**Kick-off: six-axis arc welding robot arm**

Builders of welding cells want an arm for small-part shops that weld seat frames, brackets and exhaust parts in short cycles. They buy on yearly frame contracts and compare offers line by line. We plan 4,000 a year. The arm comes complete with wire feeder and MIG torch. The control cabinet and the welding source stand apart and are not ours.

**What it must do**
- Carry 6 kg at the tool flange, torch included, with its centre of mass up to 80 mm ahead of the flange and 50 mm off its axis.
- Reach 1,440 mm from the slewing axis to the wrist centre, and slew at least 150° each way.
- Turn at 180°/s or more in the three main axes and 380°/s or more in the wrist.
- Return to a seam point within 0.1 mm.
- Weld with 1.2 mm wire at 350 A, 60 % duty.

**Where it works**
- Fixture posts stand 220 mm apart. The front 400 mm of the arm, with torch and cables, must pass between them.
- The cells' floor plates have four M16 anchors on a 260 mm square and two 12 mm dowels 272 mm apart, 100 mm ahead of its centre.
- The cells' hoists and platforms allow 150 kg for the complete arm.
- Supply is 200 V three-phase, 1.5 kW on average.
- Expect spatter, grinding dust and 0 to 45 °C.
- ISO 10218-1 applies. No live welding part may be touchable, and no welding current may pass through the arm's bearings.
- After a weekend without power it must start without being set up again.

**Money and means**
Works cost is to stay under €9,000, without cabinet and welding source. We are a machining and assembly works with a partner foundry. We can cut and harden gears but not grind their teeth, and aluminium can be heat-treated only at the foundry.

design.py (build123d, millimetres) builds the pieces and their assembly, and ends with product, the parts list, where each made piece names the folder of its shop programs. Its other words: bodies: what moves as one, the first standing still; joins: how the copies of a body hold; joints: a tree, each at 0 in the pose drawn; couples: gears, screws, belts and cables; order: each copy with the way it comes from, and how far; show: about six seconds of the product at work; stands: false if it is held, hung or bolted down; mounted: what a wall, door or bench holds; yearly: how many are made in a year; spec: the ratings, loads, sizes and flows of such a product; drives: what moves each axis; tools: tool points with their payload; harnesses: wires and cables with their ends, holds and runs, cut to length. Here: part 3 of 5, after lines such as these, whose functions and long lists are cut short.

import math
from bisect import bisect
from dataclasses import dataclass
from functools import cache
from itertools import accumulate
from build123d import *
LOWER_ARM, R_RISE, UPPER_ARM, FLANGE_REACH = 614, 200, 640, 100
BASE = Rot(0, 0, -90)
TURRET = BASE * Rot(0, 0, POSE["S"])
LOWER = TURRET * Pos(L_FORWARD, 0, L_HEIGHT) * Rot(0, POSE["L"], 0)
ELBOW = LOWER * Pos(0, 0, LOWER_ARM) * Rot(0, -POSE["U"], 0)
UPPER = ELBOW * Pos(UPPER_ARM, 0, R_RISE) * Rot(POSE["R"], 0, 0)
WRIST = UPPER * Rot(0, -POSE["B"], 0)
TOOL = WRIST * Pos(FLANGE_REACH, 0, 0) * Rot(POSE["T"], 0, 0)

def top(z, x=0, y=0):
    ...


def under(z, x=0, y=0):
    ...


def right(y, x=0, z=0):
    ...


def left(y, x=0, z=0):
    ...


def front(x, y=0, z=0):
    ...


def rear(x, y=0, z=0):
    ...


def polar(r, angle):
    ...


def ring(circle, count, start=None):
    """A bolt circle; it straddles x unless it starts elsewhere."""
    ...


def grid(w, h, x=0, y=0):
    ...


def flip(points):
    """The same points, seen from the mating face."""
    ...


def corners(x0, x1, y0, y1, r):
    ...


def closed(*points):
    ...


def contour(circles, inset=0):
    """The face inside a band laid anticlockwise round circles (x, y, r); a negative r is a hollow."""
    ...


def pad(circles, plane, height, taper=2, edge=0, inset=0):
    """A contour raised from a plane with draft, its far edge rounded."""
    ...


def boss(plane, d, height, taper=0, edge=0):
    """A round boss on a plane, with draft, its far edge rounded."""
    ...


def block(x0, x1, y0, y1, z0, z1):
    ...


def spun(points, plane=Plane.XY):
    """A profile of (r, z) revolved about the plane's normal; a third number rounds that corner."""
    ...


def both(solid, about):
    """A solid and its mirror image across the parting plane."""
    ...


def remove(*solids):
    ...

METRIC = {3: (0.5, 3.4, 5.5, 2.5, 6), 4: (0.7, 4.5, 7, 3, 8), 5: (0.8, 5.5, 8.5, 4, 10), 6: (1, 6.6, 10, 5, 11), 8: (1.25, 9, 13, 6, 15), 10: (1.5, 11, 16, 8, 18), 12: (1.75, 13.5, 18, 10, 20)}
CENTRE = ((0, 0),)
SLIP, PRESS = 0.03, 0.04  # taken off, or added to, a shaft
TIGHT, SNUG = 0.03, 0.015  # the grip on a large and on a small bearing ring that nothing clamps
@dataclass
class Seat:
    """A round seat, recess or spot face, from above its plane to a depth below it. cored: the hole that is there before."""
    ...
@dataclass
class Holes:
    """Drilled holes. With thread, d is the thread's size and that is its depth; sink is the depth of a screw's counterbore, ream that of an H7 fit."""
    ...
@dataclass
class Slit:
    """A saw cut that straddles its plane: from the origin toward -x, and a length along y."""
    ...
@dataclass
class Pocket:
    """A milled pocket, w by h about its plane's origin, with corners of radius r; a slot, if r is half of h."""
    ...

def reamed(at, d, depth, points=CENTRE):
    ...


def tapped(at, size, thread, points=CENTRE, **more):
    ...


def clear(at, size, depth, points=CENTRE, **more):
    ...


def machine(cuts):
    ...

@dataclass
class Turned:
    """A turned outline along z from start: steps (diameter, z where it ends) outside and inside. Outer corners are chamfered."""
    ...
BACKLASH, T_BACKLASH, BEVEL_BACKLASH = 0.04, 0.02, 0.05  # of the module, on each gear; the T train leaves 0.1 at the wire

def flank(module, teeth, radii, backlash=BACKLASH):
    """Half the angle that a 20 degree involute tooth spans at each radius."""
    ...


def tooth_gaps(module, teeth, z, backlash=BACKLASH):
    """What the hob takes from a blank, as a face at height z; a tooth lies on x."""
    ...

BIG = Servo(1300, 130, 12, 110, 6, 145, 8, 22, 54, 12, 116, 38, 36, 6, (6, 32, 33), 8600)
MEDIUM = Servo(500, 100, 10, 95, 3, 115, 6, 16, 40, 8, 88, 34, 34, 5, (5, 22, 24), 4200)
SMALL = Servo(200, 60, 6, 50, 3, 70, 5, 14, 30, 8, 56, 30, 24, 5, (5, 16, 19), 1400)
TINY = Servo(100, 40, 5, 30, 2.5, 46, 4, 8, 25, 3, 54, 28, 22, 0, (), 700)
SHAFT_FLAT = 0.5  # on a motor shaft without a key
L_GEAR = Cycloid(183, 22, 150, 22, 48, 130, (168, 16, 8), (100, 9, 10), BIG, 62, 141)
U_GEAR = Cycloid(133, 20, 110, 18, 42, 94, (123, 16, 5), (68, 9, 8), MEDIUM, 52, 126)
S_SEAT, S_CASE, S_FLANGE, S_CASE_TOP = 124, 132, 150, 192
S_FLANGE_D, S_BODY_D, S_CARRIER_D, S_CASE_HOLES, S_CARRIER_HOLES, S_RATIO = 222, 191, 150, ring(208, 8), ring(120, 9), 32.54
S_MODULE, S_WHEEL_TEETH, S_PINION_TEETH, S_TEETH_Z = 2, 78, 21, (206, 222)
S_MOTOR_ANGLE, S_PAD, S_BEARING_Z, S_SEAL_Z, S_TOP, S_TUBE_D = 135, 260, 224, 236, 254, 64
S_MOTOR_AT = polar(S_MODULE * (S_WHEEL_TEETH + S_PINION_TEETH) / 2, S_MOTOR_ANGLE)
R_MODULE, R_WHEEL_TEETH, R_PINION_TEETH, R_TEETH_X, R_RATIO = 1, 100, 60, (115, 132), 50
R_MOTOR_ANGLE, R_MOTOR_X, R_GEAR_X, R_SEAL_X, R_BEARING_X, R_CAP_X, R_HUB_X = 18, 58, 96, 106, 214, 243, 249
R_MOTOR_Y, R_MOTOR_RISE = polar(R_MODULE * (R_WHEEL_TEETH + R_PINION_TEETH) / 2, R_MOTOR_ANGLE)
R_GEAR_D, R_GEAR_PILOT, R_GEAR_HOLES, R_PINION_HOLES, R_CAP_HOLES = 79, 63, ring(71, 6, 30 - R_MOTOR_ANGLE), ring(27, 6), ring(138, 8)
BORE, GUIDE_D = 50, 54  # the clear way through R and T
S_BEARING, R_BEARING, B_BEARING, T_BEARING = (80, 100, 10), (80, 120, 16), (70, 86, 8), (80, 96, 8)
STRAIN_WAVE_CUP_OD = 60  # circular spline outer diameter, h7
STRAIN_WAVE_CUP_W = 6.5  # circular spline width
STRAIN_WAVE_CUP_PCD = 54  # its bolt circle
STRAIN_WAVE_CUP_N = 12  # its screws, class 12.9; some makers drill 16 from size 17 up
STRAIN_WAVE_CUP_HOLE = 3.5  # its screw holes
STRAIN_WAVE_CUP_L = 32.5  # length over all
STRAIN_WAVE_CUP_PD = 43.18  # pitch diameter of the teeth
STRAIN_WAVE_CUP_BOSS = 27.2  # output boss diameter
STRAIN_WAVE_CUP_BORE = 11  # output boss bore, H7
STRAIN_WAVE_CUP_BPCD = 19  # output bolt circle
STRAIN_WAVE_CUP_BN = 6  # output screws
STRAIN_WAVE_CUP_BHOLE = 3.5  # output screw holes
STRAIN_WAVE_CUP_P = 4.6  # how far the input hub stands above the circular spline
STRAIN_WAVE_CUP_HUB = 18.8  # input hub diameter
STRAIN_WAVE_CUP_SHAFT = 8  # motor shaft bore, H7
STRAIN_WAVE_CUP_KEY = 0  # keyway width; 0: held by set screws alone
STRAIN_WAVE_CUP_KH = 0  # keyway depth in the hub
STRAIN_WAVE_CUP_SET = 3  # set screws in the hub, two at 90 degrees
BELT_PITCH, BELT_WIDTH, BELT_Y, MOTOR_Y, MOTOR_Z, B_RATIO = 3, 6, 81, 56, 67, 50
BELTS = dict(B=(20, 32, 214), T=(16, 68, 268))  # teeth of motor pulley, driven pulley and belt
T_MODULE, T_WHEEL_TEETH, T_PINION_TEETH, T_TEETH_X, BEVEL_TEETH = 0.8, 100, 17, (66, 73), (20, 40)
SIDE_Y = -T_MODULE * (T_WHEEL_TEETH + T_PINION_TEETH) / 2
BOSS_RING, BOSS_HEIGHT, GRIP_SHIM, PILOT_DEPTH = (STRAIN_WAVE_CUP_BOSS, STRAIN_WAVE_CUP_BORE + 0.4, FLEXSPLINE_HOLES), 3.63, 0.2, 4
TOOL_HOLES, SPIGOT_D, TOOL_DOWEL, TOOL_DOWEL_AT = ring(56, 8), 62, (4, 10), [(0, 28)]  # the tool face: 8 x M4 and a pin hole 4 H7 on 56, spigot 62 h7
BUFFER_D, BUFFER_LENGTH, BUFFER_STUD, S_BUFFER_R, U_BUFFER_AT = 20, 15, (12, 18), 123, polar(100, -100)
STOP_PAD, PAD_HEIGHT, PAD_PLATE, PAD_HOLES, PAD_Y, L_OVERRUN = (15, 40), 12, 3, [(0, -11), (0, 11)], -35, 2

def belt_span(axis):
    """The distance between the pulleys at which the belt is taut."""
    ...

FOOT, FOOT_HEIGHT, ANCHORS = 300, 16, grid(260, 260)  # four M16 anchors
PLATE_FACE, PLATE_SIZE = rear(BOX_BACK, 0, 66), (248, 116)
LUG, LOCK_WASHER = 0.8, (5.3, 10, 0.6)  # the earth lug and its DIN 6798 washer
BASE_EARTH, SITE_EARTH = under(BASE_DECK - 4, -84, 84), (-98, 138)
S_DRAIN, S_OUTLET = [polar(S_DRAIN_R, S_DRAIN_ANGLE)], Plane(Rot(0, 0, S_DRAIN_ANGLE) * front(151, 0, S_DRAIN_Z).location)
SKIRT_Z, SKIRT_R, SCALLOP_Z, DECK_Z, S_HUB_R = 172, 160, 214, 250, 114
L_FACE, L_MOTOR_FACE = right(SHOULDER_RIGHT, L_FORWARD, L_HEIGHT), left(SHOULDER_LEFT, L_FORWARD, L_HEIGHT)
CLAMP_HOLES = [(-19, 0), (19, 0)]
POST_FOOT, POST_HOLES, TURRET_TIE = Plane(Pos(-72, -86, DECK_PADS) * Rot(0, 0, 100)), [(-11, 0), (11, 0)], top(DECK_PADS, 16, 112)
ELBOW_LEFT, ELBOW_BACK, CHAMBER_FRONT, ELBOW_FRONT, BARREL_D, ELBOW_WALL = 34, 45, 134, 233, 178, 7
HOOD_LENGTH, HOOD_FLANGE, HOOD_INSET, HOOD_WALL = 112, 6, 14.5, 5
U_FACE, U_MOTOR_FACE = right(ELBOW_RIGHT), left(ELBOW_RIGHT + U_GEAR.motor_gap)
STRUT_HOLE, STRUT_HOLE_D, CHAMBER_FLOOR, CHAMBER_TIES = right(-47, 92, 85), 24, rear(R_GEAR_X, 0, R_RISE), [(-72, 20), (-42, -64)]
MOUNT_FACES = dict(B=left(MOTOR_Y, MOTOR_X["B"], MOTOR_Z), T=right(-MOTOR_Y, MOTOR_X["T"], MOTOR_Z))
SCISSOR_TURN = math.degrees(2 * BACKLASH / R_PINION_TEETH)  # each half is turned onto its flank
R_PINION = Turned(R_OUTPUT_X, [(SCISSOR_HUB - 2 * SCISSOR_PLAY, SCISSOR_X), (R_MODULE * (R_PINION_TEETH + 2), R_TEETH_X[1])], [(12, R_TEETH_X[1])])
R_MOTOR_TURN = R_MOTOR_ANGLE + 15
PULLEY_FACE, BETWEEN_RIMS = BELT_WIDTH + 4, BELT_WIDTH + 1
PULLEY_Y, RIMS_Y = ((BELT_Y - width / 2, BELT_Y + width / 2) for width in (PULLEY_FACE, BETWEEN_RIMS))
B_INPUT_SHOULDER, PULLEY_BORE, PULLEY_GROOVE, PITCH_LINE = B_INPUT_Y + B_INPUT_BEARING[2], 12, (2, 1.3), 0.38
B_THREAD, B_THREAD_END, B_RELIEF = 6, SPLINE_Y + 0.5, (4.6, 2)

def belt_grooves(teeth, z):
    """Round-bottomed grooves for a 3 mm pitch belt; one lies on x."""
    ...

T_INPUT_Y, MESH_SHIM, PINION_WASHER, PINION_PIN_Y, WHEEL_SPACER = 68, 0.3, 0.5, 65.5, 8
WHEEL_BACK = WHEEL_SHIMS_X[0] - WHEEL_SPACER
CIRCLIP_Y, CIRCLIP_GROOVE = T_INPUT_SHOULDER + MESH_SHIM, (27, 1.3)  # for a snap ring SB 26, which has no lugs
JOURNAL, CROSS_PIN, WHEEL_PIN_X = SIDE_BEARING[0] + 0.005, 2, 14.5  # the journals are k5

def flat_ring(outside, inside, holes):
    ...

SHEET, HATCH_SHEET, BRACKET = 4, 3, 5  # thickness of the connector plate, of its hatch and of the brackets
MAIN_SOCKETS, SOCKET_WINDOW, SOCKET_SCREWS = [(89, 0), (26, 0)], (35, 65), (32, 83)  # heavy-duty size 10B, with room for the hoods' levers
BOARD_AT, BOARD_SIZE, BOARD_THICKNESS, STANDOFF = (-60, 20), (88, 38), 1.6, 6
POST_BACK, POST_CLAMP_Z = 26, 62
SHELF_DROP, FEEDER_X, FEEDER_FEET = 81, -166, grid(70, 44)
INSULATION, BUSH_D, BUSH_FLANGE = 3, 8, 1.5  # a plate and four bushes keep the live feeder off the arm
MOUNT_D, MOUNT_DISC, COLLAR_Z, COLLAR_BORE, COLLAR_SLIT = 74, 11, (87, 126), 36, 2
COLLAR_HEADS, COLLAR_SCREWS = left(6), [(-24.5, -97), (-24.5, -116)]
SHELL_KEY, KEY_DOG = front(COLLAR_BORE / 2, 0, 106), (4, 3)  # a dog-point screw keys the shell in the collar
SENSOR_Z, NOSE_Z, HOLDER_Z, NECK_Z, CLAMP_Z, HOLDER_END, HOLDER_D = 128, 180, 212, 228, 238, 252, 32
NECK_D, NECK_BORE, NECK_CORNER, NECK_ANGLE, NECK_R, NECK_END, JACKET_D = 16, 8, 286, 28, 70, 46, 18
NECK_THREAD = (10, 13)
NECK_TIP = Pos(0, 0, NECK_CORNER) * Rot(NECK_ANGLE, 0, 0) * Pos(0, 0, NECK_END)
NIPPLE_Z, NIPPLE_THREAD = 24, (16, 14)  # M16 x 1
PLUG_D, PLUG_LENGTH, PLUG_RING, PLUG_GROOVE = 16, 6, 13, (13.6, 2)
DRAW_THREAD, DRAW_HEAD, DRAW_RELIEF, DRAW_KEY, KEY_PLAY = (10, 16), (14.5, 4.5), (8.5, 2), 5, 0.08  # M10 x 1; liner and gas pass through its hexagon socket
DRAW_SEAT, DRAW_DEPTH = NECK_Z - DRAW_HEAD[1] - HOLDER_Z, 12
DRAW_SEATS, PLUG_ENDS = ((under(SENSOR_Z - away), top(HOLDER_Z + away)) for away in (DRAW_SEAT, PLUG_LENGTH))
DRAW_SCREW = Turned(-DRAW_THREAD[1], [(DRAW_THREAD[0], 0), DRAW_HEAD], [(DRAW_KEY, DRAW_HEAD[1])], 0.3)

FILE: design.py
SENSOR_DOWEL, DOWEL_SEAT, MOUNT_DOWEL_AT, HOLDER_DOWEL_AT = (3, 10), 5, [(0, -21)], [(0, -11.5)]
TORCH_BODY = Turned(NIPPLE_Z + 10, [(26 + 2 * PRESS, SENSOR_Z)], [(METRIC[10][1], SENSOR_Z - PLUG_LENGTH - 0.5), (PLUG_D, SENSOR_Z)])
BOOT_SEAT = (34, 42)  # the boot slides back from here, and a spanner reaches the nipple
TORCH_SHELL = Turned(TORCH_BODY.start, [BOOT_SEAT, (42, COLLAR_Z[0] - 0.5), (COLLAR_BORE - SLIP, SENSOR_Z - 0.2)], [(26, SENSOR_Z - 0.2)], 0.8)
TORCH_SHELL_CUTS = [Seat(SHELL_KEY, KEY_DOG[0], KEY_DOG[1] + 0.3, above=0)]
TORCH_BODY_CUTS = [Seat(under(TORCH_BODY.start), NIPPLE_THREAD[0] - 1, SENSOR_Z - DRAW_SEAT - TORCH_BODY.start, above=0), tapped(under(TORCH_BODY.start), NIPPLE_THREAD[0], NIPPLE_THREAD[1] + 2, pitch=1)]
# A pin in the holder keys the neck. The wing screw draws the holder's two thinned jaws onto the neck's turned shank to carry the current,
# and lies in a notch of the shank, so that the neck can't slide out
SHANK_D, JAW_HALF, JAW_ROOT, WING_HUB, WING_LENGTH = 15, 10, 5, 10, 20
NECK_KEY, NECK_KEY_FACE, WING_FACE = (3, 10), left(HOLDER_D / 2, 0, NECK_Z + 2.5), right(-JAW_HALF, -9, 245.5)
NECK_SHANK = Turned(NECK_Z, [(SHANK_D - SLIP, HOLDER_END + 0.5), (NECK_D, HOLDER_END + 2)], chamfer=0.6)
NECK_NOTCH = Pocket(rear(-NECK_D / 2, 0, WING_FACE.origin.Z), 20, METRIC[5][1], METRIC[5][1] / 2, 1.7)
NECK_KEYWAY = Pocket(Plane((0, NECK_D / 2, NECK_Z), (0, 0, 1), (0, 1, 0)), 9, NECK_KEY[0] + 0.02, NECK_KEY[0] / 2 + 0.01, 2.5)
NECK_HOLDER = Turned(HOLDER_Z, [(HOLDER_D, HOLDER_END)], [(PLUG_D, HOLDER_Z + PLUG_LENGTH + 0.5), (METRIC[10][1], HOLDER_Z + DRAW_SEAT), (SHANK_D, HOLDER_END)])
HOLDER_COVER = Turned(HOLDER_Z, [(36, HOLDER_END + 2)], [(HOLDER_D + 0.1, HOLDER_END), (JACKET_D + 0.2, HOLDER_END + 2)], 0.6)
HOLDER_COVER_CUTS = [Seat(WING_FACE.offset(-3), WING_HUB, above=14)]
NECK_HOLDER_CUTS = [reamed(under(HOLDER_Z), SENSOR_DOWEL[0], DOWEL_SEAT, flip(HOLDER_DOWEL_AT)), reamed(NECK_KEY_FACE, NECK_KEY[0], 9.5),
                    *(Pocket(side(way * HOLDER_D / 2, 0, CLAMP_Z + 10), 40, 20, 5, HOLDER_D / 2 - JAW_HALF) for side, way in ((left, 1), (right, -1))),
                    clear(WING_FACE, 5, JAW_HALF - 0.5), tapped(WING_FACE, 5, WING_LENGTH + 2),
                    Pocket(Plane((-HOLDER_D / 2, 0, CLAMP_Z + 8), (0, 0, 1), (-1, 0, 0)), 18, 2, 1, 9), Slit(top(CLAMP_Z, JAW_ROOT), HOLDER_D, HOLDER_D + 2, COLLAR_SLIT)]
NECK_RING, NECK_RING_Z, NECK_GROOVE = 1.5, NECK_Z + 5.5, (SHANK_D + 2.4, 2)  # the O-rings that keep the gas in are squeezed by a fifth
TIP_HOLDER = Turned(-11, [(10, 0), (14, 20), (11, 44)], [(5, 44)], 0.8)
TIP_HOLDER_RELIEF, INSULATOR_RELIEF = (7.8, 3), (12.4, 2)
TIP_HOLDER_CUTS = [Holes(top(44), 6, 11, thread=9), Holes(front(5.5, 0, 26), 2.5, 11.5), Holes(left(5.5, 0, 30), 2.5, 11.5)]
NOZZLE_THREAD = (18, 20)  # M18 x 1: the nozzle comes off by hand to change the tip
INSULATOR = Turned(0, [(21, 2), (NOZZLE_THREAD[0], 20)], [(14, 20)], 0.3)
NOZZLE = Turned(2, [(21, 66), (19, 82)], [(17, 62), (15, 82)], 0.5)


@cache
def torch_mount_skin():
    arm = closed((-31, -3, 1), (-31, 88, 14), (-20, 104, 2), (-20, 122, 2), (-45, 98, 22), (-45, 8, 8), (-40, -3, 2))
    with BuildPart() as skin:
        add(spun([(0, -4), (MOUNT_D / 2, -4, 1), (MOUNT_D / 2, MOUNT_DISC, 2), (0, MOUNT_DISC)]))
        add(boss(top(COLLAR_Z[0]), 48, COLLAR_Z[1] - COLLAR_Z[0], edge=2))
        add(both(pad(arm, front(0), 11, 3, 0.5), Plane.YZ))
        add(pad(corners(-11, 7, -COLLAR_Z[1] + 2, -COLLAR_Z[0] - 2, 3), rear(-16), 15, 2, 2))
    return skin.part


@cache
def torch_mount_rooms():
    return [spun([(0, -30), (20, -30), (20, 40), (16, 50), (16, 150), (0, 150)])]


TORCH_MOUNT_CUTS = [Seat(under(-4), SPIGOT_D, 4, cored=38, above=0, lead=0.3), Seat(under(0), 44, MOUNT_DISC + 1, cored=38, above=0), clear(under(0), 4, MOUNT_DISC + 0.5, TOOL_HOLES),
                    Seat(top(COLLAR_Z[1]), COLLAR_BORE, 40, cored=30, above=0, lead=0.3),
                    Seat(COLLAR_HEADS, 8, points=COLLAR_SCREWS, above=8), clear(COLLAR_HEADS, 4, 5.5, COLLAR_SCREWS), tapped(COLLAR_HEADS, 4, 18.5, COLLAR_SCREWS),
                    reamed(under(0), TOOL_DOWEL[0], 6, flip(TOOL_DOWEL_AT)), reamed(top(COLLAR_Z[1]), SENSOR_DOWEL[0], DOWEL_SEAT, MOUNT_DOWEL_AT),
                    Slit(left(0, -16, sum(COLLAR_Z) / 2), 20, COLLAR_Z[1] - COLLAR_Z[0] + 2, COLLAR_SLIT)]
TORCH_MOUNT_JIG = [tapped(SHELL_KEY.offset(6), 6, 8.5)]


def make_torch_mount():
    with BuildPart() as mount:
        add(torch_mount_skin())
        remove(*torch_mount_rooms())
        machine(TORCH_MOUNT_CUTS + TORCH_MOUNT_JIG)
    return mount.part


def make_torch_shell():
    with BuildPart() as shell:
        revolve(TORCH_SHELL.sketch(), Axis.Z)
        machine(TORCH_SHELL_CUTS)
    return shell.part


def make_torch_body():
    with BuildPart() as conductor:
        revolve(TORCH_BODY.sketch(), Axis.Z)
        machine(TORCH_BODY_CUTS)
    return conductor.part


def make_draw_screw():
    with BuildPart() as screw:
        revolve(DRAW_SCREW.sketch(), Axis.Z)
        remove(boss(under(0), DRAW_HEAD[0], DRAW_RELIEF[1]) - boss(under(0), *DRAW_RELIEF))
        remove(Rot(0, 0, 30) * hexagon(top(DRAW_SCREW.start), DRAW_KEY + KEY_PLAY, DRAW_HEAD[1] - DRAW_SCREW.start))
    return screw.part


def make_neck_holder():
    with BuildPart() as holder:
        revolve(NECK_HOLDER.sketch(), Axis.Z)
        remove(boss(top(NECK_RING_Z), *NECK_GROOVE))
        machine(NECK_HOLDER_CUTS)
    return holder.part


def make_holder_cover():
    with BuildPart() as cover:
        revolve(HOLDER_COVER.sketch(), Axis.Z)
        machine(HOLDER_COVER_CUTS)
    return cover.part


def along_neck(d, bore, start, past):
    """A tube that follows the neck from z = start to a distance past the neck's end."""
    with BuildPart() as tube:
        with BuildLine():
            FilletPolyline((0, 0, start), (0, 0, NECK_CORNER), (NECK_TIP * Pos(0, 0, past)).position, radius=NECK_R)
        with BuildSketch(top(start)):
            Circle(d / 2)
            Circle(bore / 2, mode=Mode.SUBTRACT)
        sweep()
    return tube.part


def make_torch_neck():
    with BuildPart() as neck:
        add(along_neck(NECK_D, NECK_BORE, NECK_Z, 0))
        chamfer([end.outer_wire().edge() for end in neck.faces().filter_by(GeomType.PLANE)], 0.5)
        remove(NECK_TIP * boss(under(0), *NECK_THREAD))
        remove(boss(top(NECK_Z), JACKET_D, HOLDER_END + 1.2 - NECK_Z) - Solid.revolve(NECK_SHANK.sketch(), 360, Axis.Z))
        machine([NECK_KEYWAY, NECK_NOTCH])
    return neck.part


def make_tip_holder():
    with BuildPart() as holder:
        revolve(TIP_HOLDER.sketch(), Axis.Z)
        remove(boss(under(0), 12, TIP_HOLDER_RELIEF[1]) - boss(under(0), *TIP_HOLDER_RELIEF))
        remove(boss(top(0), 16, INSULATOR_RELIEF[1]) - boss(top(0), *INSULATOR_RELIEF))
        machine(TIP_HOLDER_CUTS)
    return holder.part


def make_nozzle_insulator():
    with BuildPart() as insulator:
        revolve(INSULATOR.sketch(), Axis.Z)
    return insulator.part


def make_gas_nozzle():
    with BuildPart() as nozzle:
        revolve(NOZZLE.sketch(), Axis.Z)
        remove(boss(top(NOZZLE.start), *NOZZLE_THREAD))
    return nozzle.part


# ---------------------------------------------------------------- standard parts
def hexagon(plane, across, height):
    return Solid.extrude(plane * Face(Wire.make_polygon(ring(across / math.cos(math.radians(30)), 6))), plane.z_dir * height)


def stepped(start, outside, inside=(), chamfer=0.4):
    return Solid.revolve(Turned(start, outside, inside, chamfer).sketch(), 360, Axis.Z)


def pierce(plane, d, depth, points=CENTRE):
    remove(*(plane * Pos(u, v) * boss(under(0), d, depth) for u, v in points))


@cache
def make_cap_screw(size, length):
    _, _, head, key, _ = METRIC[size]
    with BuildPart() as screw:
        add(spun([(0, -length), (0.4 * size, -length), (size / 2, 0.12 * size - length), (size / 2, 0), (head / 2, 0), (head / 2, size), (0, size)]))
        remove(hexagon(top(0.45 * size), key, size))
    return screw.part


@cache
def make_button_screw(size, length):
    head, key = {3: (5.7, 2), 4: (7.6, 2.5), 5: (9.5, 3), 6: (10.5, 4)}[size]
    with BuildPart() as screw:
        add(spun([(0, -length), (0.4 * size, -length), (size / 2, 0.12 * size - length), (size / 2, 0), (head / 2, 0), (head / 2, 0.1 * size),
                  (0.4 * head, 0.35 * size), (0.26 * head, 0.55 * size), (0, 0.55 * size)]))
        remove(hexagon(top(0.2 * size), key, size))
    return screw.part


@cache
def make_set_screw(size, length):
    with BuildPart() as screw:
        add(spun([(0, -length), (0.38 * size, -length), (size / 2, 0.12 * size - length), (size / 2, 0), (0, 0)]))
        remove(hexagon(under(0), size / 2, size / 2))
    return screw.part

@cache
def make_washer(bore, d, thickness):
    with BuildPart() as washer:
        Cylinder(d / 2, thickness, align=(Align.CENTER, Align.CENTER, Align.MIN))
        Hole(bore / 2)
    return washer.part


@cache
def make_bearing_ring(size, inner):
    """One ring of a bearing; the rolling elements are drawn as a band on the outer ring"""
    bore, outside, width = size
    land = bore + 0.32 * (outside - bore)
    back = outside - (land - bore)
    with BuildPart() as race:
        add(stepped(0, [(land, width)], [(bore, width)], 0.2) if inner else stepped(0, [(outside, width)], [(back, 0.6), (land + 0.1, width - 0.6), (back, width)], 0.2))
    return race.part


@cache
def make_lip_seal(size):
    bore, outside, width = size
    with BuildPart() as seal:
        add(spun([(outside / 2, 0), (outside / 2, width), (bore / 2 + 1, width), (bore / 2, width / 2), (bore / 2, width / 2 - 0.6), (bore / 2 + 1.2, 1),
                  (bore / 2 + 2.2, width - 1.2), (outside / 2 - 1.2, width - 1.2), (outside / 2 - 1.2, 0)]))
    return seal.part


def make_circlip():
    with BuildPart() as clip:
        add(make_washer(23.6, CIRCLIP_GROOVE[0], 1.2))
        remove(block(0, 20, -2, 2, -1, 2))
    return clip.part


@cache
def make_stop_buffer():
    with BuildPart() as pin:
        add(boss(Plane.XY, BUFFER_D, BUFFER_LENGTH, edge=2))
        add(boss(under(0), *BUFFER_STUD))
        chamfer(pin.edges().sort_by(Axis.Z)[0], 1)
        remove(hexagon(under(BUFFER_LENGTH), 6, 6))
    return pin.part


def make_grease_plug():
    with BuildPart() as plug:
        add(stepped(-8, [(10, 0), (14, 3)]))
        remove(hexagon(under(3), 5, 5))
    return plug.part


def make_port_plug():
    with BuildPart() as plug:
        add(stepped(-7, [(10, 1)]))
        remove(hexagon(under(1), 5, 4))
    return plug.part


@cache
def make_dowel(d, length):
    with BuildPart() as dowel:
        add(stepped(0, [(d, length)], chamfer=0.1 * d))
    return dowel.part


def make_generator_nut():
    with BuildPart() as nut:
        add(hexagon(Plane(Rot(0, 0, 30)), 10, 5.2))
        Hole(B_THREAD / 2)
    return nut.part


def make_key_screw(length, dog):
    with BuildPart() as screw:
        add(stepped(-dog, [(KEY_DOG[0] - SLIP, 0), (6, length - dog)]))
        remove(hexagon(under(length - dog), 3, 3))
    return screw.part


def make_insulating_bush():
    with BuildPart() as bush:
        add(stepped(-BRACKET - INSULATION + 1, [(BUSH_D, 0), (16, BUSH_FLANGE)], [(6.2, BUSH_FLANGE)], 0.2))
    return bush.part


def make_v_ring():
    with BuildPart() as v_ring:
        add(spun([(GUIDE_D / 2 + r, z) for r, z in ((-0.6, 2.5), (4.2, 0), (5, 0), (5, 0.8), (2, 3), (5, 3), (4, 7), (-0.6, 7))]))
    return v_ring.part


def make_stop_pad():
    """Urethane on a steel plate, drawn as one body"""
    with BuildPart() as buffer:
        with BuildSketch():
            RectangleRounded(*STOP_PAD, 2)
        extrude(amount=PAD_HEIGHT)
        machine([clear(top(PAD_HEIGHT), 4, PAD_HEIGHT, PAD_HOLES, sink=PAD_HEIGHT - PAD_PLATE)])
    return buffer.part


@cache
def make_spacer(size, length, stud):
    with BuildPart() as spacer:
        add(hexagon(Plane.XY, {3: 5.5, 5: 8}[size], length))
        add(boss(under(0), size, stud))
        pierce(top(length), size, min(length - 1, 2 * size))
    return spacer.part


# ---------------------------------------------------------------- servo motors
def servo_sockets(m):
    """The mouths of the power and the encoder socket, as planes that look outward."""
    tail = m.stator + m.brake
    if m.frame < 50:
        return under(-m.stator, m.frame / 2 + 4, -6), under(-tail - 12, m.frame / 2 + 2, 6)
    if m.frame < 100:
        return under(-m.flange - 22, m.frame / 2 + 4), top(-tail - 8, m.frame / 2 + 2)
    return left(22, m.frame / 2 + 18, 18 - m.stator), left(16, 0.4 * m.frame + 16, -tail - m.encoder / 2)


@cache
def make_servo_stator(m):
    half, mouth = m.frame / 2, servo_sockets(m)[0]
    with BuildPart() as stator:
        with BuildSketch():
            Rectangle(m.frame, m.frame)
            Circle(m.circle / 2 + 1.2 * m.screw, mode=Mode.INTERSECT)
        extrude(amount=-m.flange)
        with BuildSketch(top(-m.flange)):
            RectangleRounded(m.frame - 1, m.frame - 1, 0.3 * m.frame)
            with PolarLocations(m.circle / 2 + m.screw, 4, 45):
                Circle(METRIC[m.screw][2] / 2 + m.screw + 0.8, mode=Mode.SUBTRACT)
        extrude(amount=m.flange - m.stator)
        add(boss(Plane.XY, m.pilot - SLIP, m.pilot_height, edge=0.6))
        pierce(Plane.XY, METRIC[m.screw][1], m.flange, ring(m.circle, 4))
        pierce(top(m.pilot_height), 1.25 * m.shaft + 0.1, m.stator)
        pierce(top(-m.flange - 4), 0.5 * m.frame + 1, m.stator)
        if m.frame < 100:
            add(mouth * block(-6, 4.5, -6, 6, -10, 0))
        else:
            add(boss(front(half - 2, 0, mouth.origin.Z), 26, 33, edge=6))
            add(boss(mouth.offset(-22), 21, 22))
    return stator.part


def key_solid(m, out=0.0):
    width, length, middle = m.key
    seat = Plane((m.shaft / 2 - 0.6 * width, 0, middle), (0, 0, 1), (1, 0, 0))
    return pad([((length - width) / 2, 0, width / 2), ((width - length) / 2, 0, width / 2)], seat, width + out, 0)


@cache
def make_servo_rotor(m):
    tail = m.stator + m.brake
    with BuildPart() as rotor:
        add(stepped(-tail - m.encoder / 2, [(0.4 * m.frame, 1 - tail - m.encoder / 2), (m.shaft, -m.stator - m.brake / 2), (0.55 * m.frame, 3 - m.stator - m.brake / 2),
                                            (m.shaft, 4 - m.stator), (0.5 * m.frame, -m.flange - 8), (1.25 * m.shaft, m.collar), (m.shaft, m.shaft_length)], chamfer=0.3))
        if m.key:
            remove(key_solid(m))
            pierce(top(m.shaft_length), m.end_screw, 2.6 * m.end_screw)
        else:
            remove(block(m.shaft / 2 - SHAFT_FLAT, m.shaft, -m.shaft, m.shaft, m.shaft_length - 15, m.shaft_length))
    return rotor.part


@cache
def make_servo_brake(m):
    with BuildPart() as brake:
        with BuildSketch(top(-m.stator)):
            RegularPolygon(min(m.frame - 2, m.circle - METRIC[m.screw][2] - 2) / 2, 8, major_radius=False, rotation=22.5)
        extrude(amount=-m.brake)
        chamfer(brake.faces().sort_by(Axis.Z)[0].edges(), m.frame / 24)
        pierce(top(-m.stator), m.shaft + 0.1, m.brake)
        pierce(top(3.2 - m.stator - m.brake / 2), 0.55 * m.frame + 2, 3.4)
    return brake.part


@cache
def make_servo_encoder(m):
    tail, mouth = m.stator + m.brake, servo_sockets(m)[1]
    with BuildPart() as encoder:
        add(boss(under(-tail), 0.8 * m.frame, m.encoder, 2, m.frame / 12))
        pierce(top(-tail), 0.5 * m.frame, m.encoder - 4)
        if m.frame < 100:
            add(mouth * block(-0.1 * m.frame - 5, 3.5, -6.5, 6.5, -8, 0))
        else:
            add(boss(front(0.36 * m.frame, 0, mouth.origin.Z), 19, 0.04 * m.frame + 26, edge=4))
            add(boss(mouth.offset(-16), 14, 16))
    return encoder.part


@cache
def make_key(m):
    with BuildPart() as key:
        add(key_solid(m))
    return key.part


def keyed_bore(m):
    """The seat of a hub on the motor's shaft, in the motor's frame."""
    return boss(Plane.XY, m.shaft + SLIP, m.shaft_length).fuse(block(0, m.shaft / 2 + 0.4 * m.key[0] + 0.3, -m.key[0] / 2, m.key[0] / 2, 0, m.shaft_length - 1))


# ---------------------------------------------------------------- reducers; their discs, pins and fine teeth are left out
@cache
def make_cycloid_case(g):
    with BuildPart() as case:
        add(stepped(-g.back, [(g.body_d - SLIP, 0), (g.flange_d, g.flange), (g.body_d - 4, g.length - 8)], [(g.carrier_d + 0.1, 0), (g.carrier_d + 8.1, g.flange), (g.carrier_d + 0.1, g.length - 8)]))
        pierce(top(g.flange), METRIC[g.case_holes[2]][1], g.flange, ring(*g.case_holes[:2]))
    return case.part


@cache
def make_cycloid_carrier(g):
    m = g.motor
    with BuildPart() as carrier:
        add(stepped(1 - g.back, [(g.carrier_d - SLIP, 0.1), (g.carrier_d + 8, g.flange - 0.1), (g.carrier_d - SLIP, g.length)], [(1.6 * m.shaft + 2, 0), (m.shaft + 1, g.length)]))
        pierce(top(g.length), g.carrier_holes[2], 18, ring(*g.carrier_holes[:2]))
    return carrier.part


INPUT_SCREW = {L_GEAR: 50, U_GEAR: 45}
CARRIER_WASHER = {L_GEAR: (10.5, 23, 2.5), U_GEAR: (8.4, 18, 2)}  # DIN 6796, pressed flat


def input_head(g):
    return g.motor.shaft_length - g.motor_gap + INPUT_SCREW[g] - 2 * g.motor.end_screw


@cache
def make_cycloid_input(g):
    m = g.motor
    with BuildPart() as gear:
        add(stepped(m.collar + 1 - g.motor_gap, [(1.6 * m.shaft, -2), (m.shaft - 1, g.length - 6)], [(METRIC[m.end_screw][1], input_head(g)), (METRIC[m.end_screw][2] + 0.6, g.length - 6)]))
        extrude(tooth_gaps((m.shaft - 1) / 20, 18, g.length - 20), amount=14, dir=(0, 0, 1), mode=Mode.SUBTRACT)
        remove(Pos(0, 0, -g.motor_gap) * keyed_bore(m))
    return gear.part


def make_s_reducer_case():
    with BuildPart() as case:
        add(stepped(S_CASE, [(S_BODY_D - 1, S_FLANGE), (S_FLANGE_D, SKIRT_Z), (S_BODY_D - SLIP, S_CASE_TOP)], [(160.1, S_FLANGE), (174.1, SKIRT_Z), (160.1, S_CASE_TOP)]))
        pierce(top(SKIRT_Z), 9, SKIRT_Z - S_FLANGE, S_CASE_HOLES)
    return case.part


def make_s_reducer_carrier():
    with BuildPart() as carrier:
        add(stepped(S_SEAT, [(S_CARRIER_D - SLIP, S_CASE - 1), (160, S_FLANGE + 0.1), (174, SKIRT_Z - 0.1), (160, S_CASE_TOP)], [(68, SKIRT_Z), (86.1, S_CASE_TOP)]))
        pierce(under(S_SEAT), 10, 18, flip(S_CARRIER_HOLES))
        pierce(top(S_CASE_TOP), 8, S_CASE_TOP - S_SEAT, S_DRAIN)
    return carrier.part


def make_s_centre_gear():
    end = S_BEARING_Z + S_BEARING[2]
    with BuildPart() as gear:
        add(stepped(SKIRT_Z + 0.1, [(86, S_TEETH_Z[0]), (S_MODULE * (S_WHEEL_TEETH + 2), S_TEETH_Z[1]), (86, S_BEARING_Z), (S_BEARING[0] + SNUG, end)], [(68, end)]))
        extrude(tooth_gaps(S_MODULE, S_WHEEL_TEETH, S_TEETH_Z[0]), amount=S_TEETH_Z[1] - S_TEETH_Z[0], dir=(0, 0, 1), mode=Mode.SUBTRACT)
    return gear.part


def make_r_reducer_case():
    with BuildPart() as case:
        add(stepped(R_GEAR_X - 22, [(60 - SLIP, R_GEAR_X - 10), (R_GEAR_D, R_GEAR_X), (R_GEAR_PILOT - SLIP, R_PINION.start - 2)], [(43.3, R_GEAR_X + 4), (52.1, R_GEAR_X + 10), (46.1, R_PINION.start - 2)]))
        pierce(top(R_GEAR_X), 4.5, 10, flip(R_GEAR_HOLES))
    return case.part


def make_r_reducer_output():
    with BuildPart() as output:
        add(stepped(R_GEAR_X - 21, [(43, R_GEAR_X + 4.1), (52, R_GEAR_X + 9.9), (46, R_PINION.start), (12 - SLIP, R_PINION.start + 4)]))
        pierce(under(R_GEAR_X - 21), 41.6, 24)
        pierce(top(R_PINION.start), 5, 11, R_PINION_HOLES)
    return output.part


def make_r_wave_generator():
    with BuildPart() as generator:
        add(stepped(SMALL.collar + 1, [(24, 18), (41, 25), (24, SMALL.shaft_length + 3)], [(5.5, SMALL.shaft_length + 3)]))
        remove(keyed_bore(SMALL))
    return generator.part


def make_strain_wave_cup_circular_spline():
    with BuildPart() as ring:
        Cylinder(STRAIN_WAVE_CUP_OD / 2, STRAIN_WAVE_CUP_W, align=(Align.CENTER, Align.CENTER, Align.MIN))
        chamfer(ring.edges().filter_by(GeomType.CIRCLE), 0.01 * STRAIN_WAVE_CUP_OD)
        Hole(0.501 * STRAIN_WAVE_CUP_PD)  # the fine teeth (0.2 to 1 mm high) are drawn as smooth faces
        with PolarLocations(STRAIN_WAVE_CUP_PCD / 2, STRAIN_WAVE_CUP_N):
            Hole(STRAIN_WAVE_CUP_HOLE / 2)
    return ring.part


def make_strain_wave_cup_flexspline():
    r, t = 0.4965 * STRAIN_WAVE_CUP_PD, 0.012 * STRAIN_WAVE_CUP_PD  # outside radius and wall of the cup
    low, b = STRAIN_WAVE_CUP_P + STRAIN_WAVE_CUP_W - STRAIN_WAVE_CUP_L, STRAIN_WAVE_CUP_BOSS / 2
    with BuildPart() as cup:
        with BuildSketch(Plane.XZ):
            with BuildLine():
                Polyline((0, low), (b, low), (b, low + t / 2), (r - 4 * t, low + t / 2), (r - t / 2, low + 4 * t), (r - t / 2, -t), (r, 0), (r, STRAIN_WAVE_CUP_W),
                         (r - 1.5 * t, STRAIN_WAVE_CUP_W), (r - 1.5 * t, -t), (r - 1.5 * t, low + 4.5 * t), (r - 4.5 * t, low + 1.5 * t), (b, low + 1.5 * t), (b, low + 7 * t), (0, low + 7 * t), close=True)
            make_face()
        revolve(axis=Axis.Z)
        Hole(STRAIN_WAVE_CUP_BORE / 2)
        with PolarLocations(STRAIN_WAVE_CUP_BPCD / 2, STRAIN_WAVE_CUP_BN):
            Hole(STRAIN_WAVE_CUP_BHOLE / 2)
    return cup.part


def make_strain_wave_cup_wave_generator():
    ball, mid = 0.07 * STRAIN_WAVE_CUP_PD, 0.41 * STRAIN_WAVE_CUP_PD  # balls of the thin bearing and their circle; its ellipse (a few tenths) isn't drawn
    up = (Align.CENTER, Align.CENTER, Align.MAX)
    with BuildPart() as plug:
        with Locations((0, 0, STRAIN_WAVE_CUP_W - 0.3)):
            Cylinder(0.475 * STRAIN_WAVE_CUP_PD, STRAIN_WAVE_CUP_W - 0.3, align=up)
        with BuildSketch(Plane.XY.offset(STRAIN_WAVE_CUP_W)):  # gap between the races, where the balls show
            Circle(mid + 0.4 * ball)
            Circle(mid - 0.4 * ball, mode=Mode.SUBTRACT)
        extrude(amount=-STRAIN_WAVE_CUP_W / 2, mode=Mode.SUBTRACT)
        with Locations((0, 0, STRAIN_WAVE_CUP_W / 2)):
            with PolarLocations(mid, 23):
                Sphere(ball / 2)
        with Locations((0, 0, STRAIN_WAVE_CUP_W + STRAIN_WAVE_CUP_P)):
            Cylinder(STRAIN_WAVE_CUP_HUB / 2, STRAIN_WAVE_CUP_W + STRAIN_WAVE_CUP_P, align=up)
            Hole(STRAIN_WAVE_CUP_SHAFT / 2)
            if STRAIN_WAVE_CUP_KEY:
                with Locations((0, STRAIN_WAVE_CUP_SHAFT / 4 + STRAIN_WAVE_CUP_KH / 2, 0)):
                    Box(STRAIN_WAVE_CUP_KEY, STRAIN_WAVE_CUP_SHAFT / 2 + STRAIN_WAVE_CUP_KH, 3 * (STRAIN_WAVE_CUP_W + STRAIN_WAVE_CUP_P), mode=Mode.SUBTRACT)
        with Locations(Location((0, -STRAIN_WAVE_CUP_HUB / 4, STRAIN_WAVE_CUP_W + STRAIN_WAVE_CUP_P / 2), (90, 0, 0)), Location((STRAIN_WAVE_CUP_HUB / 4, 0, STRAIN_WAVE_CUP_W + STRAIN_WAVE_CUP_P / 2), (0, 90, 0))):
            Cylinder(STRAIN_WAVE_CUP_SET / 2, STRAIN_WAVE_CUP_HUB / 2, mode=Mode.SUBTRACT)
    return plug.part


def make_grip_shim():
    with BuildPart() as shim:
        extrude(flat_ring(*BOSS_RING), amount=GRIP_SHIM)
    return shim.part


GENERATOR_SCREWS = [Plane(Rot(0, 0, turn) * front(STRAIN_WAVE_CUP_HUB / 2, 0, STRAIN_WAVE_CUP_W + STRAIN_WAVE_CUP_P / 2).location) for turn in (-90, 0)]


# ---------------------------------------------------------------- belts and bevel gears
MOTOR_PULLEY_SCREW = front(7, 0, RIMS_Y[0] - 4.5)


@cache
def make_motor_pulley(axis):
    teeth = BELTS[axis][0]
    d = teeth * BELT_PITCH / math.pi - 2 * PITCH_LINE
    with BuildPart() as pulley:
        add(boss(top(RIMS_Y[0]), d, BETWEEN_RIMS))
        extrude(belt_grooves(teeth, RIMS_Y[0]), amount=BETWEEN_RIMS, mode=Mode.SUBTRACT)
        add([boss(under(RIMS_Y[0]), d + 5, 1), boss(top(RIMS_Y[1]), d + 5, 1), boss(under(RIMS_Y[0] - 1), 14, 7)])
        pierce(top(RIMS_Y[1] + 1), TINY.shaft + 0.02, 20)
        pierce(MOTOR_PULLEY_SCREW, 3, 5)
    return pulley.part


def on_belt(axis, s, out):
    """The point s along the pitch line and out from it. The driven pulley is at the origin, the motor's on x."""
    span, (small, large) = belt_span(axis), (n * BELT_PITCH / math.tau for n in BELTS[axis][:2])
    lean = math.asin((large - small) / span)
    run, wrap = span * math.cos(lean), small * (math.pi - 2 * lean)
    if run <= s < run + wrap:
        x, y = polar(small + out, 90 - math.degrees(lean + (s - run) / small))
        return span + x, y
    if s >= 2 * run + wrap:
        return polar(large + out, math.degrees(lean - (s - 2 * run - wrap) / large) - 90)
    along, side = (s, 1) if s < run else (2 * run + wrap - s, -1)
    return (large + out) * math.sin(lean) + along * math.cos(lean), side * ((large + out) * math.cos(lean) - along * math.sin(lean))


def pulley_turns(axis):
    """The angles at which the motor's and the driven pulley take the belt's teeth."""
    _, large, teeth = BELTS[axis]
    (x0, y0), (x1, y1) = (on_belt(axis, (k + 0.5) * BELT_PITCH, 0) for k in ((teeth - large // 2) // 2, teeth - 3))
    return math.degrees(math.atan2(y0, x0 - belt_span(axis))), math.degrees(math.atan2(y1, x1))


def make_belt(axis):
    small, large, teeth = BELTS[axis]
    tooth = [(-0.9, 0), (-0.45, 1.1), (0.45, 1.1), (0.9, 0)]
    inside = [on_belt(axis, (k + 0.5) * BELT_PITCH + u, 0.02 - PITCH_LINE - depth) for k in range(teeth) for u, depth in tooth]
    back = contour([(0, 0, large * BELT_PITCH / math.tau), (belt_span(axis), 0, small * BELT_PITCH / math.tau)], -0.8)
    with BuildPart() as belt:
        extrude(Pos(0, 0, BELT_Y - BELT_WIDTH / 2) * Face(back.outer_wire(), [Wire.make_polygon(inside)]), amount=BELT_WIDTH, dir=(0, 0, 1))
    return belt.part


BEVEL_FACE = 0.7  # the inner end of the teeth, as a share of the cone distance
WHEEL_TURN = 180 / BEVEL_TEETH[1]
BEVEL_PINS = front(6.5, 0, PINION_PIN_Y + SIDE_Y), Plane(Rot(0, 0, -WHEEL_TURN) * front(8, 0, WHEEL_PIN_X).location)


@cache
def make_spring_pin(length):
    """ISO 8752, as it sits in its hole."""
    with BuildPart() as pin:
        add(stepped(-length, [(CROSS_PIN, 0)], [(0.6 * CROSS_PIN, 0)], 0.1))
        remove(block(-0.12, 0.12, -CROSS_PIN, 0, -length, 0))
    return pin.part


def bevel_gear(teeth, mate, hub, pin):
    """A straight bevel gear, its apex at the origin and a tooth on x. hub: its outline (r, z) behind the teeth."""
    cone = math.atan2(teeth, mate)
    pitch, height, virtual = T_MODULE * teeth / 2, T_MODULE * mate / 2, teeth / math.cos(cone)
    at = lambda rise, share=1: (share * (pitch + rise * T_MODULE * math.cos(cone)), share * (height - rise * T_MODULE * math.sin(cone)))
    rises = (-1.25, -0.5, 0, 0.5, 1.2)
    side = [(at(rise), a / math.cos(cone)) for rise, (_, a) in zip(rises, flank(T_MODULE, virtual, [T_MODULE * (virtual / 2 + rise) for rise in rises], BEVEL_BACKLASH))]
    half = [(r, r * math.tan(math.radians(180 / teeth - a)), z) for (r, z), a in side]
    outline = [Vector(p) for p in half + [(x, -y, z) for x, y, z in half[::-1]]]
    gap = Solid.make_loft([Wire.make_polygon([p * share for p in outline]) for share in (BEVEL_FACE - 0.03, 1.03)], ruled=True)
    with BuildPart() as gear:
        add(spun([(4, at(-1.6, BEVEL_FACE)[1]), at(-1.6, BEVEL_FACE), at(1, BEVEL_FACE), at(1), at(-1.8), (hub[0][0], at(-1.8)[1]), *hub, (4, hub[-1][1])]))
        remove(*(gap.rotate(Axis.Z, (k + 0.5) * 360 / teeth) for k in range(teeth)))
        pierce(pin, CROSS_PIN, 2 * hub[0][0])
    return gear.part


def make_bevel_pinion():
    return bevel_gear(*BEVEL_TEETH, [(6.5, T_INPUT_Y - PINION_WASHER + SIDE_Y)], BEVEL_PINS[0])


def make_bevel_wheel():
    return bevel_gear(*BEVEL_TEETH[::-1], [(8, WHEEL_BACK)], BEVEL_PINS[1])


# ---------------------------------------------------------------- sockets and cable holders
HOLDER_HEIGHT, HOLDER_BORE, HOLDER_WIDTH, HOLDER_FLOOR, SADDLE_D = 30, 46, 20, 3.5, 22
HOLDER_BUSH = (18, HOLDER_BORE + 0.4, HOLDER_WIDTH / 2)  # one half of a holder grips the sleeve, the other squeezes this bush onto the wires


@cache
def make_conduit_holder():
    """The clamp opens on a hinge to take the harness, and is drawn shut as one body"""
    with BuildPart() as holder:
        add(pad([(0, HOLDER_HEIGHT, 28), (-13, 3, 3), (13, 3, 3)], front(-HOLDER_WIDTH / 2), HOLDER_WIDTH, 0))
        pierce(front(HOLDER_WIDTH / 2, 0, HOLDER_HEIGHT), HOLDER_BORE, HOLDER_WIDTH)
        pierce(under(HOLDER_FLOOR), 11.5, 60)
        pierce(under(0), 6.6, HOLDER_FLOOR)
    return holder.part


@cache
def make_saddle_clamp():
    with BuildPart() as saddle:
        add(block(-25, 25, -8, 8, 0, 1.5))
        add(pad([(0, SADDLE_D / 2, SADDLE_D / 2 + 1.5), (0, -20, SADDLE_D / 2 + 1.5)], right(8), 16, 0) & block(-25, 25, -8, 8, 0, 30))
        remove(pad([(0, SADDLE_D / 2, SADDLE_D / 2), (0, -20, SADDLE_D / 2)], right(9), 18, 0))
        pierce(under(0), 5.5, 2, CLAMP_HOLES)
    return saddle.part


def make_grommet():
    with BuildPart() as grommet:
        add(stepped(-8.5, [(25.5, -7), (STRUT_HOLE_D, 0), (28, 2)], [(18, 2)]))
    return grommet.part


def make_main_socket():
    with BuildPart() as socket:
        add(pad(corners(-21.5, 21.5, -46.5, 46.5, 4), Plane.XY, 4, 0))
        add(pad(corners(-20, 20, -36, 36, 5), top(4), 24, 1))
        add(block(-16, 16, -31, 31, -12, 0))
        remove(block(-17, 17, -32, 32, 16, 30))
        add([boss(front(-22, v, 16), 6, 44) for v in (-20, 20)])
        pierce(top(4), 4.5, 4, grid(*SOCKET_SCREWS))
    return socket.part


@cache
def make_round_socket(d, out, behind):
    with BuildPart() as socket:
        add(stepped(-behind, [(d, 0), (d + 7, 3), (d + 2, out)], [(d / 3, out - 10), (d - 6, out)]))
    return socket.part


@cache
def make_panel_nut(d):
    with BuildPart() as nut:
        add(hexagon(Plane.XY, d + 5, 4))
        Hole(d / 2)
    return nut.part


# ---------------------------------------------------------------- welding units
FEEDER_FLOOR = BRACKET + INSULATION - SHELF_DROP
FEEDER_OUTLET, FEEDER_POWER, FEEDER_GAS, FEEDER_SOCKET = front(72), rear(-58, 98, 25), rear(-60, 72, 48), rear(-56, 66, 0)


def make_wire_feeder():
    """A four-roll feeder; the wire runs along x through the origin."""
    handle = corners(-38, 44, 56, 98, 18)
    with BuildPart() as feeder:
        add(pad(corners(-46, 46, -32, 32, 6), top(FEEDER_FLOOR), 12, 0))
        add(pad(corners(-48, 50, FEEDER_FLOOR + 4, 72, 14), right(26), 42, 0, 3))
        add(pad(corners(-56, 54, -20, 78, 16), right(-10), 62, 2, 8))  # the hood over the rolls
        add(pad(handle, right(-56), 7, 0) - pad(handle, right(-56), 7, 0, inset=6))  # the loop by which it is opened
        add(pad(corners(48, 120, -60, 14, 8), rear(-20), 30, edge=3))  # the terminal box
        add(boss(left(20, -4, 24), 76, 104, edge=8))  # the motor
        add(pad(corners(-50, -34, 22, 66, 4), right(-66), 12, 2, 2))  # its latch
        add([boss(FEEDER_OUTLET.offset(-26), 32, 26, edge=2), boss(rear(-44), 16, 30, edge=2), boss(FEEDER_POWER.offset(-24), 26, 24, edge=2),
             boss(FEEDER_GAS.offset(-20), 9, 20), boss(FEEDER_SOCKET.offset(-10), 16, 10)])
        pierce(FEEDER_OUTLET, 4, 150)
        pierce(under(FEEDER_FLOOR), 6, 11, FEEDER_FEET)
    return feeder.part


BYPASS_TURN, BYPASS_Z, BYPASS_D, BYPASS_R = Rot(0, 0, 45), (170, 205), 8, 17.5
SENSOR_FLANGES, SENSOR_FLANGE, SENSOR_CORE, SENSOR_LINING = (26, 30), 7, 14, 2  # the conductor, insulated from housing and nose


@cache
def sensor_core(lining=0):
    """The conductor, or the lining round it: two flanges on a hexagon, which can't turn in the sensor."""
    ends = [boss(face, d + 2 * lining, SENSOR_FLANGE + lining) for face, d in zip((top(SENSOR_Z), under(HOLDER_Z)), SENSOR_FLANGES)]
    return hexagon(top(SENSOR_Z), SENSOR_CORE + 2 * lining, HOLDER_Z - SENSOR_Z).fuse(*ends)


def make_shock_sensor():
    with BuildPart() as sensor:
        add(stepped(SENSOR_Z, [(52, SENSOR_Z + 5), (58, NOSE_Z - 4), (48, NOSE_Z)], chamfer=1))
        add(pad(corners(-9, 9, 2 - NOSE_Z + 6, -SENSOR_Z - 8, 3), left(20), 13, 0, 2))  # the switch
        remove(sensor_core(SENSOR_LINING), BYPASS_TURN * boss(front(BYPASS_R, 0, BYPASS_Z[0]), BYPASS_D, 20))
        pierce(under(SENSOR_Z), COLLAR_BORE, SENSOR_LINING)
        pierce(under(SENSOR_Z), SENSOR_DOWEL[0] + 0.02, DOWEL_SEAT, flip(MOUNT_DOWEL_AT))
    return sensor.part


def make_sensor_nose():
    with BuildPart() as nose:
        add(stepped(NOSE_Z, [(42, NOSE_Z + 8), (36, HOLDER_Z - 14), (40, HOLDER_Z - SENSOR_LINING)], chamfer=1))
        remove(sensor_core(SENSOR_LINING), BYPASS_TURN * boss(front(BYPASS_R, 0, BYPASS_Z[1]), BYPASS_D, 20))
    return nose.part


def make_sensor_conductor():
    with BuildPart() as conductor:
        add(sensor_core())
        for face in PLUG_ENDS:
            lands = [(PLUG_D - SLIP, -(PLUG_LENGTH + PLUG_GROOVE[1]) / 2), (PLUG_GROOVE[0], -(PLUG_LENGTH - PLUG_GROOVE[1]) / 2), (PLUG_D - SLIP, 0)]
            add(face * stepped(-PLUG_LENGTH - 1, lands, chamfer=0.2))
            pierce(face, DRAW_THREAD[0], DRAW_DEPTH)
        pierce(top(HOLDER_Z), NECK_BORE, HOLDER_Z - SENSOR_Z)
        pierce(top(HOLDER_Z), SENSOR_DOWEL[0] + 0.02, DOWEL_SEAT + 0.5, HOLDER_DOWEL_AT)
    return conductor.part


def make_sensor_insulator():
    with BuildPart() as insulator:
        add([sensor_core(SENSOR_LINING), boss(top(SENSOR_Z), COLLAR_BORE, SENSOR_LINING), stepped(HOLDER_Z - SENSOR_LINING, [(40, HOLDER_Z)])])
        remove(sensor_core())
    return insulator.part


def make_neck_jacket():
    return along_neck(JACKET_D, NECK_D, HOLDER_END, 0)


def make_cable_boot():
    with BuildPart() as boot:
        add(stepped(NIPPLE_Z - 4, [(30, NIPPLE_Z + 4), (40, BOOT_SEAT[1])], [(26, TORCH_BODY.start), (BOOT_SEAT[0] - 0.6, BOOT_SEAT[1])], 0.8))
    return boot.part


def make_bypass_hose():
    with BuildPart() as hose:
        with BuildLine():
            FilletPolyline((BYPASS_R, 0, BYPASS_Z[0]), (36, 0, BYPASS_Z[0]), (48, 0, BYPASS_Z[1]), (BYPASS_R, 0, BYPASS_Z[1]), radius=8)
        with BuildSketch(front(BYPASS_R, 0, BYPASS_Z[0])):
            Circle(BYPASS_D / 2)
            Circle(BYPASS_D / 2 - 1.5, mode=Mode.SUBTRACT)
        sweep()
    return hose.part


def make_wing_screw():
    with BuildPart() as screw:
        add(stepped(-WING_LENGTH, [(5, 0), (WING_HUB - 0.1, 12)]))
        add(pad(corners(-5, 5, -16, 16, 4), top(10), 12, 3, 2))
    return screw.part


def make_contact_tip():
    with BuildPart() as tip:
        add(spun([(0.7, -7), (3, -7), (3, 0), (4, 0), (4, 26), (2.5, 36), (0.7, 36)]))
    return tip.part


LINER_D, LINER_BORE, LINER_SEAT = 4, 1.8, TORCH_BODY.start + 6


def make_liner():
    return along_neck(LINER_D, LINER_BORE, LINER_SEAT, 37)


def make_cable_nipple():
    with BuildPart() as nipple:
        add([hexagon(top(NIPPLE_Z), 21, TORCH_BODY.start - NIPPLE_Z), boss(top(TORCH_BODY.start), *NIPPLE_THREAD)])
        pierce(under(NIPPLE_Z), LINER_BORE, 30)
        pierce(under(LINER_SEAT), LINER_D + 0.1, 30)
        pierce(under(NIPPLE_Z), 2.5, 30, ring(8, 4))  # the gas goes round the liner
    return nipple.part


@cache
def make_o_ring(bore):
    with BuildPart() as o_ring:
        Torus((bore + NECK_RING) / 2, NECK_RING / 2)
    return o_ring.part


# ---------------------------------------------------------------- where everything sits
PIECES, PLACES, BODIES = {}, {}, {}


def piece(name, body, places, **entry):
    """Lists a piece, or further copies of it, on a body."""
    PIECES.setdefault(name, entry)
    for place in places if isinstance(places, list) else [places]:
        PLACES.setdefault(name, []).append(place)
        BODIES.setdefault(body, []).append(f"{name}-{len(PLACES[name])}")


def made(name, body, places, material, finish):
    piece(name, body, places, folder=name.lower().replace(" ", "_"), material=material, finish=finish)


def bought(name, body, places, sold_as, material, finish, grams, **more):
    piece(name, body, places, bought=sold_as, material=material, finish=finish, grams=round(grams, 1), **more)


def on(frame, plane, points=CENTRE):
    return [frame * plane.location * Pos(u, v) for u, v in points]


def threads(plane, size, depth, points=CENTRE, male=False, pitch=0):
    return [{"male": male, "d": size, "pitch": pitch or METRIC[size][0], "from": list(plane.from_local_coords((u, v, 0))), "to": list(plane.from_local_coords((u, v, -depth)))} for u, v in points]


SCREWS = {}


def screws(name, body, places, size, length, standard="ISO4762", **more):
    SCREWS[name] = ({"ISO4762": make_cap_screw, "ISO7380": make_button_screw, "ISO4026": make_set_screw}[standard], size, length)
    piece(name, body, places, bought=f"{standard} M{size}x{length}", **more)


def make_screw(name):
    make, size, length = SCREWS[name]
    return make(size, length)


def bearing(name, inner_body, outer_body, place, size, kind):
    sold_as, grams = "{} {} x {} x {}".format(kind, *size), 0.0048 * (size[1] ** 2 - size[0] ** 2) * size[2]
    bought(f"{name} inner ring", inner_body, place, sold_as, "bearing steel", "bright steel", 0.4 * grams)
    bought(f"{name} outer ring", outer_body, place, sold_as, "bearing steel", "bright steel", 0.6 * grams)


def seal(name, body, place, size):
    bought(name, body, place, "rotary shaft seal {} x {} x {}, NBR".format(*size), "rubber NBR", "black rubber", size[1] / 6)


def servo(axis, m, body, place, turn=0):
    """A motor, its rotor turned by an angle, with its key and flange screws."""
    sold_as, spin = f"AC servo motor 200 V {m.watts} W, {m.frame} mm frame, {5000 if m.frame >= 100 else 6000} rpm at most, with 24 V spring brake and absolute encoder", place * Rot(0, 0, turn)
    if axis not in BELTS:  # its shaft stands in a grease room
        sold_as += ", with shaft oil seal"
    bought(f"{axis} motor stator", body, place, sold_as, "steel", "black paint", 0.58 * m.grams)
    bought(f"{axis} motor brake", body, place, sold_as, "steel", "black paint", 0.18 * m.grams)
    bought(f"{axis} motor encoder", body, place, sold_as, "plastic", "black plastic", 0.04 * m.grams)
    bought(f"{axis} motor rotor", f"{axis} rotor", spin, sold_as, "steel", "bright steel", 0.2 * m.grams, threads=threads(top(m.shaft_length), m.end_screw, 2.6 * m.end_screw) if m.key else [])
    screws(f"{axis} motor screw", body, on(place, under(-m.flange), ring(m.circle, 4) if m.key else ring(m.circle, 2, -45)), m.screw, {8: 25, 6: 20, 5: 16, 4: 10}[m.screw])
    if m.key:
        bought(f"{axis} motor key", f"{axis} rotor", spin, "parallel key DIN 6885 A {0} x {0} x {1}".format(*m.key), "steel", "bright steel", 0.0075 * m.key[0] ** 2 * m.key[1])


def cycloid(axis, g, case_body, carrier_body, place, carrier_place, heads, sold_as, grams):
    bought(f"{axis} reducer case", case_body, place, sold_as, "steel", "blackened steel", 0.4 * grams)
    bought(f"{axis} reducer carrier", carrier_body, carrier_place, sold_as, "steel", "grey steel", 0.57 * grams, threads=threads(top(g.length), g.carrier_holes[2], 18, ring(*g.carrier_holes[:2])))
    bought(f"{axis} reducer input gear", f"{axis} rotor", place, sold_as, "steel", "bright steel", 0.03 * grams)
    screws(f"{axis} case screw", case_body, on(place, top(g.flange), ring(*g.case_holes[:2])), g.case_holes[2], 40 if g is L_GEAR else 35)
    bought(f"{axis} carrier washer", carrier_body, on(LOWER, heads, ring(*g.carrier_holes[:2])), f"conical lock washer DIN 6796 M{g.carrier_holes[2]}", "steel", BLUE, 0.0065 * g.carrier_holes[2] ** 3)
    screws(f"{axis} carrier screw", carrier_body, on(LOWER, heads.offset(CARRIER_WASHER[g][2]), ring(*g.carrier_holes[:2])), g.carrier_holes[2], 30, finish=BLUE)
    screws(f"{axis} input screw", f"{axis} rotor", on(place, top(input_head(g))), g.motor.end_screw, INPUT_SCREW[g])
    servo(axis, g.motor, case_body, place * Pos(0, 0, -g.motor_gap))


def port_plugs(body, frame, *faces):
    bought("Port plug", body, [frame * face.location for face in faces], "taper screw plug DIN 906 M10 x 1", "steel", "zinc steel", 3, threads=threads(top(1), 10, 8, male=True, pitch=1))

def buffer(body, place):
    bought("Stop buffer", body, place, "urethane-covered stop pin {} x {} with a stud M{} x {}, class 10.9".format(BUFFER_D, BUFFER_LENGTH, *BUFFER_STUD), "steel", BLUE, 40,
           threads=threads(Plane.XY, *BUFFER_STUD, male=True))


def meshing(angle, teeth, mate):
    """The turn of a gear that lies at this angle from an unturned mate."""
    return angle + 180 + 180 / teeth + angle * mate / teeth


def lift(frame, z):
    return frame * Pos(0, 0, z)


# The aluminium castings are A356-T6, solution-treated and aged before they are machined; the shop lists the alloy without its temper
BLUE, CAST, BAR, STEEL, GEAR_STEEL = "#2a6fd2 paint", "aluminium A356", "aluminium 6061-T6", "steel C45", "alloy steel 42CrMo4"
SHEET_STEEL, PLATE_STEEL = "steel DC01", "structural steel S355"
PLATE = BASE * PLATE_FACE.location
HATCH = PLATE * Pos(*BOARD_AT, SHEET)
R_FIXED, R_TURNING = ELBOW * front(0, 0, R_RISE).location, UPPER * front(-UPPER_ARM).location
R_DRIVE = ELBOW * front(0, R_MOTOR_Y, R_RISE + R_MOTOR_RISE).location
R_MESH = R_DRIVE * Rot(0, 0, meshing(R_MOTOR_ANGLE, R_PINION_TEETH, R_WHEEL_TEETH))
R_OUTPUT = R_MESH * Rot(0, 0, SCISSOR_TURN)
FORK_LEFT, FORK_RIGHT, EAR_LEFT, EAR_RIGHT = (frame * side(0).location for frame in (UPPER, WRIST) for side in (left, right))
T_FIXED, T_TURNING, TORCH = WRIST * front(0).location, TOOL * front(-FLANGE_REACH).location, TOOL * front(0).location
SIDE = WRIST * front(0, SIDE_Y).location
POST_PLACE = TURRET * POST_FOOT.location * Pos(0, -POST_BACK)
SHELF_PLACE, FEEDER = ELBOW * Pos(ELBOW_BACK - HOOD_LENGTH, 0, R_RISE - SHELF_DROP) * Rot(0, 0, 90), ELBOW * Pos(FEEDER_X, 0, R_RISE)
MOTORS = dict(S=TURRET * Pos(*S_MOTOR_AT, S_PAD) * Rot(0, 0, S_MOTOR_ANGLE) * Rot(180, 0, 0), R=lift(R_DRIVE, R_MOTOR_X) * Rot(0, 0, R_MOTOR_TURN - 135),
              **{axis: UPPER * MOUNT_FACES[axis].location * Rot(0, 0, 180) for axis in BELTS})
L_PLACE, U_PLACE = TURRET * L_FACE.location * Rot(0, 0, 180), ELBOW * U_FACE.location
MOTORS.update(L=lift(L_PLACE, -L_GEAR.motor_gap), U=lift(U_PLACE, -U_GEAR.motor_gap))
SERVOS = dict(S=BIG, L=BIG, U=MEDIUM, R=SMALL, B=TINY, T=TINY)

# base
made("Base", "base", BASE, "cast iron", BLUE)
made("S cable tube", "base", BASE, STEEL, "bright steel")
port_plugs("base", BASE, S_OUTLET)
made("Connector plate", "base", PLATE, PLATE_STEEL, BLUE)
bought("Earth lock washer", "base", on(BASE, BASE_EARTH.offset(LUG)), "serrated lock washer DIN 6798 A M5", "spring steel", "zinc steel", 0.3)  # over the ring lug of the harness's earth
screws("Earth screw", "base", on(BASE, BASE_EARTH.offset(LUG + LOCK_WASHER[2])), 5, 8)
piece("Earth washer", "base", on(BASE, top(FOOT_HEIGHT, *SITE_EARTH)), bought="ISO7089 M8")
screws("Earth bolt", "base", on(BASE, top(FOOT_HEIGHT + 1.6, *SITE_EARTH)), 8, 16)  # for the site's own earth lead
